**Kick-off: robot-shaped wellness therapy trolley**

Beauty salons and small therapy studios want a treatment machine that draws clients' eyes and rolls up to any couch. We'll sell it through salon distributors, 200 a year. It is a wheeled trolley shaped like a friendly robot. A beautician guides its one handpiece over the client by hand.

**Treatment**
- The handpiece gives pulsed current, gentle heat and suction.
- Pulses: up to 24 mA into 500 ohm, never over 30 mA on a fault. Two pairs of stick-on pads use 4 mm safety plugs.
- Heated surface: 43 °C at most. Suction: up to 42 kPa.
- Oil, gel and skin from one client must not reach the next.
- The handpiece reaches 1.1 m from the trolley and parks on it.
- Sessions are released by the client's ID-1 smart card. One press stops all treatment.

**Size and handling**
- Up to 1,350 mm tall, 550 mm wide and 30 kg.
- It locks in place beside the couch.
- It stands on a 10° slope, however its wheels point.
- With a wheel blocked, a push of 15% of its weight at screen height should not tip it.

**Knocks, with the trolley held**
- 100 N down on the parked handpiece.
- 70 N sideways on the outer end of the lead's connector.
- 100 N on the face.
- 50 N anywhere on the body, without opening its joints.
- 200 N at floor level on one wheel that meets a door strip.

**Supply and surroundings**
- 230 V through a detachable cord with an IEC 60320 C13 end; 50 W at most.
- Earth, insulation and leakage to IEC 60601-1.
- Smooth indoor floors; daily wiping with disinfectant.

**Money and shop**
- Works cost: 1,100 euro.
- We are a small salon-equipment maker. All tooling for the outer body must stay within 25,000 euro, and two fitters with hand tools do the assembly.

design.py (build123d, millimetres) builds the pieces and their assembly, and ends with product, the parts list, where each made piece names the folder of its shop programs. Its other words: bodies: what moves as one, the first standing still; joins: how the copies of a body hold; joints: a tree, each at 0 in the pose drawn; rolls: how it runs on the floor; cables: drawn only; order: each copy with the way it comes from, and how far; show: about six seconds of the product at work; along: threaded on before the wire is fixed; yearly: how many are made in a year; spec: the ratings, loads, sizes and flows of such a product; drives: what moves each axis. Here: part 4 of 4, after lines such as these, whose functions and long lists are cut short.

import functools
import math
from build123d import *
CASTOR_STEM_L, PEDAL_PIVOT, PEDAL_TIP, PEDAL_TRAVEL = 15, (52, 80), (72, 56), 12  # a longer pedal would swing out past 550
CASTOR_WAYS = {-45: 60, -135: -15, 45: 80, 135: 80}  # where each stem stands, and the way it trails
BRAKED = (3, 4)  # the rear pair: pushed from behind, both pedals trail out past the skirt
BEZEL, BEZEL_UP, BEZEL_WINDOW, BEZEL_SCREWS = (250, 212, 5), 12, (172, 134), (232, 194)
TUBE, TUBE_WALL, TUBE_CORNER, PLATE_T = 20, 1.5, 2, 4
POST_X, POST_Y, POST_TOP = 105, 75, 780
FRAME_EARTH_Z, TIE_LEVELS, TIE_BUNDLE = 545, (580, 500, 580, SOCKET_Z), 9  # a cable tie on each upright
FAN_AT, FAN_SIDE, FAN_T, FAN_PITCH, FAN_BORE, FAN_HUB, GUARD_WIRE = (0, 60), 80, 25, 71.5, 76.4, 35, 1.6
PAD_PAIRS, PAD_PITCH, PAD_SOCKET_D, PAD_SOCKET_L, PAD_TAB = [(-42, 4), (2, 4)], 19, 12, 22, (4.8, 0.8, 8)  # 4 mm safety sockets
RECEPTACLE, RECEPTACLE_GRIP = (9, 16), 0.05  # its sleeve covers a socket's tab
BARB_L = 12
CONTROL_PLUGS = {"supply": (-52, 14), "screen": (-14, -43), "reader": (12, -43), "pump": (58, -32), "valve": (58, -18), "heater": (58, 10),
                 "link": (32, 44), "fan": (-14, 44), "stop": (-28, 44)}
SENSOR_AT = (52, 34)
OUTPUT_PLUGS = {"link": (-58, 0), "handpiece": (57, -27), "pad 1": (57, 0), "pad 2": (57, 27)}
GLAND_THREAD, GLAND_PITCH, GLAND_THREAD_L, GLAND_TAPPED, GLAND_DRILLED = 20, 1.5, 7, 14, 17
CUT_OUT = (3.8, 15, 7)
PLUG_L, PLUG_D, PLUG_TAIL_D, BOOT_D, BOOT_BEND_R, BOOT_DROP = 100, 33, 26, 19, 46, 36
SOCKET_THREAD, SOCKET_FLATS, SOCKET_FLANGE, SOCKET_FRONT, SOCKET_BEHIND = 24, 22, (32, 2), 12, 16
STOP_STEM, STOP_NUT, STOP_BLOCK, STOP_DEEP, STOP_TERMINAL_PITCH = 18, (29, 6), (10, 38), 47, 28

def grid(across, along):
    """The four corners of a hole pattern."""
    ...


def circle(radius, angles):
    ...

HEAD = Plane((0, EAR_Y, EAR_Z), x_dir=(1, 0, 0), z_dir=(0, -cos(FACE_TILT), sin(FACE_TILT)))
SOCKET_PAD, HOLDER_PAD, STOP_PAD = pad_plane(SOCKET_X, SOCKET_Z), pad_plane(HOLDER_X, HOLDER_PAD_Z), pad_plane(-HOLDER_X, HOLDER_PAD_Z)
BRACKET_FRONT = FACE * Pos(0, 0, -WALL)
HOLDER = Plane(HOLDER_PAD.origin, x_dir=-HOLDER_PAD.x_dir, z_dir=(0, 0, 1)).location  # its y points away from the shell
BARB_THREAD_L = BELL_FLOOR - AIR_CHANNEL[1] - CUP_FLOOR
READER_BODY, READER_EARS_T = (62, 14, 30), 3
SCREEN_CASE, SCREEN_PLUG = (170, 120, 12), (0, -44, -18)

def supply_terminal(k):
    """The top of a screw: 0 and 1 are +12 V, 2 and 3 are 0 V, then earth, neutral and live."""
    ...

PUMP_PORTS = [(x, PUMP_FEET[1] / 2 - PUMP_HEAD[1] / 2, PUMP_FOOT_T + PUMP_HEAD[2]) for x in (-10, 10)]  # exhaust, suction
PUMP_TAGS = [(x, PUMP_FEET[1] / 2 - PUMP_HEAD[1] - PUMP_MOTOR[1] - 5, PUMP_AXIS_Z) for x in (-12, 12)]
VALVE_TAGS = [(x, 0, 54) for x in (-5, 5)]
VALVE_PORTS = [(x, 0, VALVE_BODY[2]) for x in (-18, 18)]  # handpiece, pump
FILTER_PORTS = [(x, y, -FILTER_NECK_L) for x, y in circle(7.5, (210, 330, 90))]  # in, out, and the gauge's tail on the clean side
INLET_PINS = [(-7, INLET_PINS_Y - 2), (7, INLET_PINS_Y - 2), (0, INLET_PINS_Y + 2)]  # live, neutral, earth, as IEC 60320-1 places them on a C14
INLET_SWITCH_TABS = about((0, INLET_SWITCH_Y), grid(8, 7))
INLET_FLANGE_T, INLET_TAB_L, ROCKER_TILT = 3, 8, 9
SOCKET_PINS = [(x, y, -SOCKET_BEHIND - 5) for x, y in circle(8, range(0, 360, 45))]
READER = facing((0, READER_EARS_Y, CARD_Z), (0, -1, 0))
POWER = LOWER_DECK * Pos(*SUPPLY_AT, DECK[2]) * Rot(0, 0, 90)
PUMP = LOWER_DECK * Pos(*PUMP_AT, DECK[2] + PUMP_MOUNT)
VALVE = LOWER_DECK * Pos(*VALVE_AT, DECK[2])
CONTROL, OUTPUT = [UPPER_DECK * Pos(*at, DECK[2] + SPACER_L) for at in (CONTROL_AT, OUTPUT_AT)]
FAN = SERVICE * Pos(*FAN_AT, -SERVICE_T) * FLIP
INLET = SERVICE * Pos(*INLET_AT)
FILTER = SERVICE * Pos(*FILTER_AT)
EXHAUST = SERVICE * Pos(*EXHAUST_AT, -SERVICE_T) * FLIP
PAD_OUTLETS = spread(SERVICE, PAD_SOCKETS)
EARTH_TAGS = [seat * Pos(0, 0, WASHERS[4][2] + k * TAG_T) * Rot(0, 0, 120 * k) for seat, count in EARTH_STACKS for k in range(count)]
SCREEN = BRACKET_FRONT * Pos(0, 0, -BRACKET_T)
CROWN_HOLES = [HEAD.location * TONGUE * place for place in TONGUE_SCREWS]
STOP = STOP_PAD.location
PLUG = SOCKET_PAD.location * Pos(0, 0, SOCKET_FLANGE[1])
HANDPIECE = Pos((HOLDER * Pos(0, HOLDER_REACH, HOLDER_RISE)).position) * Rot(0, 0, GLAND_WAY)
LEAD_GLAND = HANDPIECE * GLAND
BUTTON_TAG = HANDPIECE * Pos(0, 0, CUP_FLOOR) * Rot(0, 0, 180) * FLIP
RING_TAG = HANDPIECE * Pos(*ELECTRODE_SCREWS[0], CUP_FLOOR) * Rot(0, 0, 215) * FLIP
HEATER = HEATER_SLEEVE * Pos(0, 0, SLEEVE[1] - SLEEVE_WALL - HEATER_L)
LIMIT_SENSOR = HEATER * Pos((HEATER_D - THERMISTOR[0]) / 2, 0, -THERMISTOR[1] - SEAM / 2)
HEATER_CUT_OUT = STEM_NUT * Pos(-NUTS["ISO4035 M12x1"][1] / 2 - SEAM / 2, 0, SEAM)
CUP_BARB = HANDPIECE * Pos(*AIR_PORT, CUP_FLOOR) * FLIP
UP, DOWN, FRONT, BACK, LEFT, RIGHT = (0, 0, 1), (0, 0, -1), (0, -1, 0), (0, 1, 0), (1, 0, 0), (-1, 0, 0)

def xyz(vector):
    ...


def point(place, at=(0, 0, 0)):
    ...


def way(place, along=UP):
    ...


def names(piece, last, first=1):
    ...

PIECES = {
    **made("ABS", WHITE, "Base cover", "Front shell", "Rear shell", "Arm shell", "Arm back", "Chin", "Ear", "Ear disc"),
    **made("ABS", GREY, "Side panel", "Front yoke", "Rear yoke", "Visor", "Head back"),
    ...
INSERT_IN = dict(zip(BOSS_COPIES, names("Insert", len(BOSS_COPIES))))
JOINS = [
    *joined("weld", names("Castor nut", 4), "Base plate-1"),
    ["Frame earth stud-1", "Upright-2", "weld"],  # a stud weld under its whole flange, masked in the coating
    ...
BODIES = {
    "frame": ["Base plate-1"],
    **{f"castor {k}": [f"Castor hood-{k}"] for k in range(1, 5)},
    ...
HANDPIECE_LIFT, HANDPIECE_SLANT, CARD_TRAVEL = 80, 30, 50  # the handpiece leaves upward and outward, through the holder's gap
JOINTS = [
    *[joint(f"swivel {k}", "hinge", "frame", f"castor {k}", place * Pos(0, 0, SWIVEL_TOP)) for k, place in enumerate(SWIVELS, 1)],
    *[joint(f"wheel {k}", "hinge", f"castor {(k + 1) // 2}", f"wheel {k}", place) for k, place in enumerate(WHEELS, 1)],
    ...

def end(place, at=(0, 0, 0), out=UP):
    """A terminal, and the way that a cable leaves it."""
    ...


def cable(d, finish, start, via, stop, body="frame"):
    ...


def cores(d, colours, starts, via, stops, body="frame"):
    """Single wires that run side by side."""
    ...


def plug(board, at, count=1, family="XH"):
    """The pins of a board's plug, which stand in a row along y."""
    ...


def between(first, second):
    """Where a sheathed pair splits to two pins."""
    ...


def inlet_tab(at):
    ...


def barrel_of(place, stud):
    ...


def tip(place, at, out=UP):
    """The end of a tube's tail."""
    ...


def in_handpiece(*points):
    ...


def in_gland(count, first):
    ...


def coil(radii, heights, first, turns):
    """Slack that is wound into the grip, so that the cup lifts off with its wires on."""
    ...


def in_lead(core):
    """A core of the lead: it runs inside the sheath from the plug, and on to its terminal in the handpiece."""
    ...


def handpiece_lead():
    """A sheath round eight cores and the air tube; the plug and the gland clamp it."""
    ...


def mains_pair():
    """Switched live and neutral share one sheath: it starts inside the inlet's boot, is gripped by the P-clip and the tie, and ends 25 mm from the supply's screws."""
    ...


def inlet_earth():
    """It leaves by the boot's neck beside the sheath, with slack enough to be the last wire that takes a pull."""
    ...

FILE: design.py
def down_upright(i, j, low, lane=0):
    """From above the upper deck down the outer face of the upright at (i, j), through its tie, to the height low."""
    x, y = i * (POST_X + (TUBE + TIE_BUNDLE) / 2), j * POST_Y + lane
    return [(x, y - j * 30, 692), (x + i * 2, y - j * 3, 660), (x, y, 620), (x, y, 582), (x + i, y, low)]


LEAD_LOOP = [(186, 303, 360), (188, 305, 235), (159, 264, 184), (130, 222, 235), (130, 222, 345), (130, 222, 445), (114, 222, 484), (75, 222, 500), (36, 222, 484), (20, 222, 445),
             (21, 222, 345), (22, 224, 240), (-21, 251, 189), (-64, 278, 240), (-20, 240, 470), (35, 205, 610)]  # 1.8 m with its ends, over the hook
EARTH_RISE = [(-68, 96, 454), (-76, 98, 470), (-72, 108, 496), (-62, 134, 506)]
MAINS_BEND = [(-78, 106, 446), (-85, 131, 456)]
MAINS_LOOP = [(-81, 134, 522), (-80, 126, 566), (-100, 107, 590), (-120, 83, 568), (-119, 76, 530), (-119, 76, 500), (-119, 74, 460), (-116, 49, 451), (-104, 27, 477), (-76, 38, 490)]  # slack to draw the plate out
EARTH_LOOP = [(-36, 122, 477), (-64, 106, 520), (-92, 100, 556), (-118, 88, 556), (-122, 72, 526), (-121, 72, 500), (-121, 68, 476), (-124, 43, 467), (-62, 38, 466)]  # the same
SOCKET_LOOP = [(127, 74, 480), (128, 103, 456), (122, 120, 493), (119, 114, 543)]  # slack to take the rear shell off
STOP_LOOP = [(-30, 10, 715), (-40, 70, 745), (-10, 120, 720), (-20, 135, 680), (-55, 120, 672), (-80, 100, 690)]  # the same
GRIP_LOOP = [(-5, 4, -73), (-9, 2, -62), (-7, -6, -50), (-1, -9, -42), (6, -7, -35), (11, 0, -28), (10, 9, -21), (2, 17, -10)]  # slack to lift the cup with its tube on
HEAD_LOOP = [(0, 18, 905), (0, 55, 985), (0, 15, 1045), (0, -50, 1000)]  # slack to take the screen out
SUPPLY_ENDS = [end(POWER, supply_terminal(k)) for k in range(7)]
SOCKET_ENDS = [end(SOCKET_PAD.location, pin, DOWN) for pin in SOCKET_PINS]
HEATER_ENDS = [end(HEATER, (x, y, 0), DOWN) for x, y in circle(1.7, (105, 155, 205, 255))]
LIMIT_ENDS = [end(LIMIT_SENSOR, (0, y, 0), DOWN) for y in (-0.5, 0.5)]
STOP_ENDS = [end(STOP, (0, k * STOP_TERMINAL_PITCH / 2, 1 - STOP_DEEP), DOWN) for k in (1, -1)]
PAD_ENDS = [end(outlet, (0, 0, -PAD_SOCKET_L - PAD_TAB[2]), DOWN) for outlet in PAD_OUTLETS]
CUT_OUT_ENDS = [end(HEATER_CUT_OUT, (-CUT_OUT[0] / 2, k * CUT_OUT[1] / 2, CUT_OUT[2] / 2), (0, k, 0)) for k in (1, -1)]
PAIR, WARMTH, TUBING = ("red", "black"), ("red", "black", "white", "white", "blue", "blue"), "clear"
CLIENT = "yellow plastic"  # the client's lines are tied to the frame and share the lead, so they are double insulated

# Supply rails:
#   230 V, 0.4 A, by a detachable cord that isn't drawn: inlet, its T2A fuse and two-pole switch under a boot, a sheathed pair in a P-clip, power supply.
#     Earth: inlet, stud on the service plate, and from there the supply's case and a stud on the frame.
#   12 V, 8.5 A from the power supply to the control board (4 A fuse), which draws 3.2 A at most:
#     fan 0.18 A; screen 0.5 A with its serial line; the run relay's coil, 30 mA, through the stop button.
#   12 V run rail, behind that relay. It drops with the stop button, with the mains switch, and 0.1 s after the controller stops its watchdog pulses:
#     pump 1 A and vent valve 0.2 A on a MOSFET each; output board 0.25 A by the link cable;
#     heater 0.85 A: 1.25 A fuse, a switch that a comparator opens at 43 C or on a broken limit thermistor, 45 C cut-out, and the controller's MOSFET.
#   5 V, 0.13 A from the control board's regulator: controller, card reader with its serial line, both thermistors, pressure sensor.
#   Pulses, in three floating channels that are each set from 0 to 92 V peak (24 mA into 500 ohm, in steps of 0.1 mA; 30 mA on a fault):
#     adjustable rail, push-pull stage, 1:10 transformer and 3.2 k; one to the handpiece's two electrodes, and one to each pair of sockets
#     for rubber pads, which aren't drawn. A channel that isn't in use stands at 0 V, and all start from 0 after a stop.
# Plugs: Mini-Fit Jr. for the client's three pairs and nothing else; no two on the control board are alike.
# Suction, set from 10 to 42 kPa: cup, its felt, lead, socket, upright filter with its bowl as the trap, vent valve, pump, exhaust through the service plate.
#   The sensor reads it at the filter; the controller stops the pump at the set level, and lets air in by the valve above it. Without power the valve vents the cup.
CABLES = [
    *[cable(2.4, f"{colour} plastic", inlet_tab(pin), [point(INLET, (pin[0], -2, -44))], inlet_tab(switch)) for colour, pin, switch in zip(("brown", "blue"), INLET_PINS, INLET_SWITCH_TABS[::2])],
    *mains_pair(),
    inlet_earth(),
    cable(2.4, "green plastic", barrel_of(EARTH_TAGS[1], 4), EARTH_LOOP, SUPPLY_ENDS[4]),
    cable(2.6, "green plastic", barrel_of(EARTH_TAGS[2], 4), [(-27, 124, 530), (-30, 96, 545), (-24, 60, 565), (-54, 50, 600), (-86, 72, 590)], barrel_of(EARTH_TAGS[3], 4)),
    *cores(2.6, PAIR, [SUPPLY_ENDS[0], SUPPLY_ENDS[3]], [(-20, 36, 474), (-80, -22, 490), (-121, -48, 505), *down_upright(-1, -1, 545)[::-1], (-78, -34, 704)], plug(CONTROL, CONTROL_PLUGS["supply"], 2, "VH")),
    cable(5, "grey plastic", *plug(CONTROL, CONTROL_PLUGS["screen"]), [(-8, -55, 720), (0, 0, 768), (0, 0, 810), (0, 0, 855), *HEAD_LOOP], end(SCREEN, SCREEN_PLUG, DOWN)),
    cable(4, "grey plastic", *plug(CONTROL, CONTROL_PLUGS["reader"]), [(12, -108, 696), (10, -124, 668), (4, -108, 628)], end(READER, (0, 0, -READER_BODY[2]), DOWN)),
    cable(6, "grey plastic", *plug(CONTROL, CONTROL_PLUGS["link"]), [(-13, 25, 715)], *plug(OUTPUT, OUTPUT_PLUGS["link"])),
    *cores(1.8, PAIR, plug(CONTROL, CONTROL_PLUGS["pump"], 2), [(80, -56, 702), *down_upright(1, -1, 540, -2), (120, -100, 500), (72, -120, 462)], [end(PUMP, at, FRONT) for at in PUMP_TAGS]),
    *cores(1.6, PAIR, plug(CONTROL, CONTROL_PLUGS["valve"], 3)[::2], [(80, -46, 702), *down_upright(1, -1, 540, 2), (120, -40, 512), (96, 24, 520), (50, 54, 512)], [end(VALVE, at) for at in VALVE_TAGS]),
    *cores(1.4, PAIR, plug(CONTROL, CONTROL_PLUGS["fan"], 3, "KK")[1::-1], [(-12, 14, 730), (-6, 100, 720), (0, 132, 665)], [end(FAN, (x, -FAN_SIDE / 2 + 0.2, 6), FRONT) for x in (-1, 1)]),
    *cores(1.4, ("orange", "orange"), plug(CONTROL, CONTROL_PLUGS["stop"], 2, "PH"), STOP_LOOP, STOP_ENDS),
    *cores(1.4, WARMTH, plug(CONTROL, CONTROL_PLUGS["heater"], 6), [(84, -30, 708), *down_upright(1, -1, 540), (132, -40, 500), (146, 40, 470), (152, 92, 500), (134, 108, 552)], SOCKET_ENDS[:6]),
    cable(4, CLIENT, *plug(OUTPUT, OUTPUT_PLUGS["handpiece"]), [(82, 28, 704), *down_upright(1, 1, 545, 2.2), *SOCKET_LOOP], between(*SOCKET_ENDS[6:])),
    *[cable(2.4, CLIENT, start, [(78, 44 + 4 * k, 708), *down_upright(1, 1, 535, -2.2), (120, 88, 508), (98, 95, 502), (stop[0].X + 12, 90 - 2.5 * k, 520), stop[0] + stop[1] * (RECEPTACLE[1] - PAD_TAB[2] + 2)], stop)
      for k, (start, stop) in enumerate(zip([pin for pad in ("pad 1", "pad 2") for pin in plug(OUTPUT, OUTPUT_PLUGS[pad], 2, "Mini-Fit")], PAD_ENDS))],
    cable(6, TUBING, tip(SOCKET_PAD.location, (0, 0, -SOCKET_BEHIND), DOWN), [(108, 108, 559), (78, 92, 564), (62, 45, 574), (36, 20, 558), (32, 48, 520), (41, 90, 491)], tip(FILTER, FILTER_PORTS[0], DOWN)),
    cable(6, TUBING, tip(FILTER, FILTER_PORTS[1], DOWN), [], tip(VALVE, VALVE_PORTS[0])),
    cable(6, TUBING, tip(VALVE, VALVE_PORTS[1]), [(62, 52, 495), (62, 25, 524)], tip(PUMP, PUMP_PORTS[1])),
    cable(6, TUBING, tip(PUMP, PUMP_PORTS[0]), [(26, 10, 522), (10, 46, 502), (8, 90, 446)], tip(EXHAUST, (0, 0, 4))),
    cable(5, TUBING, tip(FILTER, FILTER_PORTS[2], DOWN), [(30, 84, 525), (40, 88, 575), (50, 110, 630), (48, 104, 700), (48, 50, 738), (52, -4, 712)], *plug(CONTROL, SENSOR_AT)),
    handpiece_lead(),
    cable(6, TUBING, end(LEAD_GLAND, (0, 0, -GLAND_THREAD_L), DOWN), in_handpiece(*GRIP_LOOP), tip(CUP_BARB, (0, 0, 4)), "handpiece"),
    in_lead(cable(1, "red plastic", *in_gland(1, 130), [*coil((4, 18), (-66, -4), 150, 1.67), *in_handpiece((15, 15, 5))], CUT_OUT_ENDS[0], "handpiece")),
    cable(1, "red plastic", CUT_OUT_ENDS[1], in_handpiece((9, -15, 5), (3, -8, -7)), HEATER_ENDS[0], "handpiece"),
    *map(in_lead, cores(1, WARMTH[1:], in_gland(5, 155), coil((3, 9), (-66, -12), 150, 2.5), HEATER_ENDS[1:] + LIMIT_ENDS, "handpiece")),
    in_lead(cable(1.4, CLIENT, *in_gland(1, 90), coil((4, 19), (-66, 4), 100, 2.4), barrel_of(RING_TAG, 3), "handpiece")),
    in_lead(cable(1.4, CLIENT, *in_gland(1, 290), [*coil((4, 20), (-66, 0), 200, 1.83), *in_handpiece((-25, 4, 9))], barrel_of(BUTTON_TAG, 12), "handpiece")),
]


def put(copies, comes_from=UP, travel=30):
    return {"put": [copies] if isinstance(copies, str) else copies, "from": xyz(comes_from), "travel": travel}


def group(name, first, *steps):
    return {"group": name, "steps": [{"put": [first] if isinstance(first, str) else first}, *steps]}


def bosses(piece, last, first, comes_from):
    """Bosses are bonded in, and then take their inserts."""
    copies = names(piece, last, first)
    return [put(copies, comes_from, 130), put([INSERT_IN[copy] for copy in copies], comes_from)]


def castor(k):
    return [f"Castor stem-{k}", f"Castor hood-{k}", *names("Castor wheel", 2 * k, 2 * k - 1), *names("Castor tyre", 2 * k, 2 * k - 1), *[f"Castor pedal-{n}" for n, braked in enumerate(BRAKED, 1) if braked == k]]


def side(k, outward):
    inward, arm_bosses = -Vector(outward), names("Arm boss", 2 * k, 2 * k - 1)
    return [
        *[group(copy.lower(), copy, put(INSERT_IN[copy], inward)) for copy in arm_bosses],
        group(f"arm {k}", f"Arm back-{k}", *[put(f"@{copy.lower()}", outward) for copy in arm_bosses], put(f"Arm shell-{k}", outward)),
        group(f"side {k}", f"Side panel-{k}", put(f"Panel lip-{k}", inward), put(names("Side boss", 4 * k, 4 * k - 3), inward), put(f"@arm {k}", outward),
              put(names("Arm washer", 2 * k, 2 * k - 1), inward), put(names("Arm screw", 2 * k, 2 * k - 1), inward)),
        put(f"@side {k}", outward, 100),
        *[put(names(piece, last, last - 1), comes_from, 40) for last, comes_from in ((4 * k - 2, FRONT), (4 * k, BACK)) for piece in ("Side washer", "Side screw")],
    ]


AHEAD, BEHIND = HEAD.z_dir, -HEAD.z_dir
# The frame and plates are coated after welding, and wires and tubes go in with the units that they end on
ORDER = [
    {"put": ["Base plate-1"]},
    put(names("Castor nut", 4)), *[put(castor(k), DOWN) for k in range(1, 5)],
    group("cover", "Base cover-1", put("Base band-1", (0, -0.6, 0.8), 60), *bosses("Base boss", 4, 1, DOWN)),
    put("@cover", UP, 60), put(names("Base screw", 4), DOWN),
    group("neck flange", "Neck flange-1", put(names("Neck nut", 4), DOWN)),
    group("holder bracket", "Holder bracket-1", put(names("Holder nut", 2), -HOLDER_PAD.z_dir, 10)),
    *[group(f"socket bracket {k}", f"Socket bracket-{k}", put(f"Bracket nut-{k}", -SOCKET_PAD.z_dir, 10)) for k in (1, 2)],
    group("frame", names("Foot bar", 2), put(names("Foot nut", 4)), put(names("Upright", 4)), put(names("Front rail", 2), FRONT), put(names("Rail sleeve", 4), FRONT),
          put(names("Rear rail", 2), BACK), put(names("Side rail", 2), LEFT), put(names("Side rail", 4, 3), RIGHT), put("Top plate-1"), put("Neck tube-1"), put("@neck flange"),
          *[put(f"@{bracket}", BACK) for bracket in ("holder bracket", "socket bracket 1", "socket bracket 2")],
          put("Frame earth stud-1", LEFT), put(names("Deck nut", 8)), put(names("Upright nut", 4), BACK),
          *[put(names("Side nut", last, last - 1), comes_from) for last, comes_from in zip((2, 4, 6, 8), 2 * (FRONT, BACK))], put("Cable bush-1", DOWN)),
    put("@frame", UP, 130), put(names("Frame screw", 4), DOWN),
    group("lower deck", "Lower deck-1", put("Power supply-1"), put(names("Supply washer", 4), DOWN), put(names("Supply screw", 4), DOWN),
          *[put([f"Mount plate-{k}", f"Mount rubber-{k}", f"Mount plate-{k + 4}"]) for k in range(1, 5)], put(names("Mount nut", 4), DOWN),
          put("Vacuum pump-1"), put(names("Pump nut", 4)), put("Vent valve-1"), put(names("Valve screw", 2), DOWN)),
    {"put": ["@lower deck"], "path": [[0, 0, 10], [0, 300, 0]]}, {"put": names("Deck screw", 4), "path": [[0, 0, 100], [0, 300, 0]]},
    group("upper deck", "Upper deck-1", put(names("Board spacer", 8)), put(names("Spacer screw", 8), DOWN), put(["Control board-1", "Output board-1"]), put(names("Board screw", 8))),
    {"put": ["@upper deck"], "path": [[0, 0, 8], [0, 300, 0]]}, put(names("Deck screw", 8, 5)),
    put("Earth washer-3", LEFT), put("Earth terminal-4", LEFT), put("Earth washer-4", LEFT), put("Earth nut-2", LEFT),
    *side(1, LEFT), *side(2, RIGHT),
    group("chest", "Front shell-1", put("Front yoke-1", (0, -0.8, 0.6), 80), *bosses("Front boss", 4, 1, BACK), *bosses("Reader boss", 2, 1, BACK),
          put("Card reader-1", BACK, 60), put(names("Reader screw", 2), BACK)),
    put("@chest", FRONT, 200), put(names("Front washer", 4), BACK), put(names("Front screw", 4), BACK, 40),
    put(names("Standoff", 4), BACK),
    group("service plate", "Service plate-1", put(names("Service nut", 6), FRONT), put(["Earth stud-1", "Clip stud-1"], BACK), put("Earth washer-1", FRONT),
          *[put(copy, FRONT) for copy in names("Earth terminal", 3)], put("Earth washer-2", FRONT), put("Earth nut-1", FRONT),
          put(["Fan frame-1", "Fan rotor-1"], FRONT), put("Fan guard-1", BACK), put(names("Fan screw", 4), BACK), *[{"put": [f"Fan nut-{k}"], "path": [[0, -7, 0], [-x / 2, 0, -y / 2]]} for k, (x, y) in enumerate(grid(FAN_PITCH, FAN_PITCH), 1)],
          put(["Mains inlet-1", "Mains rocker-1"], BACK, 40), put(names("Inlet screw", 2), BACK), put(names("Inlet nut", 2), FRONT),
          put("Inlet boot-1", FRONT, 40), put("Mains clip-1", FRONT), put("Clip washer-1", FRONT), put("Clip nut-1", FRONT),
          *[put([f"Pad socket-{k}", f"Pad contact-{k}"], BACK, 40) for k in range(1, 5)], put(names("Pad socket nut", 4), FRONT, 40), put(names("Pad receptacle", 4), FRONT),
          put("Exhaust barb-1", FRONT), put("Exhaust nut-1", BACK), put("Filter head-1", BACK), put("Filter nut-1", FRONT), put("Filter bowl-1", DOWN)),
    put("@service plate", BACK, 80), put(names("Service screw", 4), BACK), {"put": names("Cable tie", 4), "in_place": "tied"},
    group("back", "Rear shell-1", put("Rear yoke-1", (0, 0.8, 0.6), 80), put("Lead socket-1", SOCKET_PAD.z_dir, 40), put("Socket plate-1", -SOCKET_PAD.z_dir),
          put("Lead socket nut-1", -SOCKET_PAD.z_dir),
          put(["Stop button body-1", "Stop button head-1"], STOP_PAD.z_dir), put("Stop button nut-1", -STOP_PAD.z_dir), put("Stop button contacts-1", -STOP_PAD.z_dir)),
    put("@back", BACK, 200), put(names("Shell washer", 4), BACK), put(names("Shell screw", 4), BACK),
    *[put(copies, BACK) for copies in ("Lead hook-1", names("Hook washer", 2), names("Hook screw", 2))],
    *[put(names(piece, 2), SOCKET_PAD.z_dir) for piece in ("Socket washer", "Socket screw")],
    *[put(copies, HOLDER_PAD.z_dir, 20) for copies in ("Holder-1", names("Holder washer", 2), names("Holder screw", 2))],
    put("Chin-1"),
    group("screen", "Head bracket-1", put("Head rib-1", RIGHT), put("Head rib-2", LEFT),
          put(names("Bezel nut", 4), BEHIND), put(names("Tail nut", 2), AHEAD), put(names("Screen stud", 4), AHEAD), put("Cable bush-2"),
          {"put": ["Screen-1", "Screen glass-1"], "path": [xyz(12 * BEHIND), [250, 0, 0]]}, put(names("Screen nut", 4), BEHIND)),
    put("@screen", UP, 80), put(names("Neck screw", 4)),
    group("tongue", "Crown tongue-1", *[put(f"Tongue insert-{k}", way(place), 10) for k, place in enumerate(CROWN_HOLES, 1)]),
    group("visor", "Visor-1", put("@tongue", BEHIND), put("Ear disc-1", LEFT), put("Ear-1", LEFT), put("Ear disc-2", RIGHT), put("Ear-2", RIGHT)),
    put("@visor", AHEAD, 320),
    group("bezel", "Bezel-1", put("Screen gasket-1", BEHIND)),
    put("@bezel", AHEAD), put(names("Bezel screw", 4), AHEAD),
    put("Head back-1", BACK, 220), put(names("Head washer", 2), BEHIND), put(names("Head screw", 2), BEHIND),
    *[put(f"{piece}-{k}", way(place)) for k, place in enumerate(CROWN_HOLES, 3) for piece in ("Head washer", "Head screw")],
    group("heated electrode", "Heated electrode-1", put("Heater sleeve-1", DOWN), put("Heater-1", DOWN), put("Limit thermistor-1", DOWN)),
    group("electrodes", "Cup-1", put("Electrode seal-1"), put("@heated electrode", UP, 50), put("Stem terminal-1", DOWN), put("Stem nut-1", DOWN), put("Hose barb-1", DOWN),
          put("Thermal cut-out-1", DOWN), put(["Ring seal-1", "Rim seal-1"]), put("Ring electrode-1"), put(["Ring terminal-1", *names("Electrode washer", 2)], DOWN), put(names("Electrode screw", 3), DOWN),
          {"put": ["Thread seal-1"], "in_place": "opened"}),
    group("handpiece", "Grip-1", put("Cup dowel-1"), put("Rim seal-2"), put("@electrodes", UP, 40), put("Head ring-1", DOWN, 150), put(["Lead gland-1", "Gland boot-1"], way(LEAD_GLAND)),
          put("Cup felt-1")),
    {"put": ["@handpiece"], "path": [[0, 0, 30], xyz(120 * way(HOLDER, BACK))]}, put(["Lead plug-1", "Plug boot-1"], SOCKET_PAD.z_dir), put("Card-1", FRONT, CARD_TRAVEL),
]

product = {
    "name": "Robot-shaped wellness therapy trolley",
    "yearly": 200,
    "pieces": PIECES,
    "bodies": BODIES,
    "joins": JOINS,
    "joints": JOINTS,
    "drives": [],  # it is pushed by hand, and head and arms are fixed
    "rolls": {"along": [0, -1, 0], "wheels": [[f"wheel {k}", f"Castor tyre-{k}"] for k in range(1, 9)]},
    "cables": CABLES,
    "order": ORDER,
    "show": [
        {"move": {f"swivel {k}": 90 - trail for k, trail in enumerate(CASTOR_WAYS.values(), 1)}, "seconds": 0.7},
        {"move": {"roll": 250}, "seconds": 1.3},
        {"move": {"brake 1": PEDAL_TRAVEL, "brake 2": PEDAL_TRAVEL, "mains switch": 2 * ROCKER_TILT, "card": CARD_TRAVEL}, "seconds": 0.7},
        {"move": {"card": 0, "fan": 720}, "seconds": 0.7},
        {"move": {"handpiece": HANDPIECE_LIFT, "fan": 2160}, "light": True, "seconds": 1.4},
        {"move": {"handpiece": 0, "fan": 3600}, "seconds": 1.2},
    ],
    "spec": {
        "size": [None, None, 1190], "grams": 27000,
        "loads": [{"on": "Holder-1", "newtons": 100, "way": list(DOWN), "at": xyz(HANDPIECE.position)},  # a hand that leans on the handpiece
                  {"on": "Lead plug-1", "newtons": 70, "way": xyz(SOCKET_PAD.x_dir), "at": xyz(point(PLUG, (0, 0, PLUG_L)))},  # a knock on the plug's tail
                  {"on": "Head bracket-1", "newtons": 100, "way": xyz(BEHIND), "at": xyz(point(BRACKET_FRONT, (BEZEL_SCREWS[0] / 2, 0, 0)))}],  # a knock on the face, which lies flat on it
        "volts": 230, "watts": 50, "hot": {"Heater-1": 43, "Heater sleeve-1": 43},  # the most that its thermistors allow
        # Only the passage through the cup; from there the air runs in the tubes
        "flows": [{"of": "air", "bar": 0.42, "in": xyz(point(CUP_BARB, (0, 0, 1 - BARB_THREAD_L))), "out": xyz(point(CUP_BARB, (0, 0, BARB_L))), "bore": 2}],
    },
}
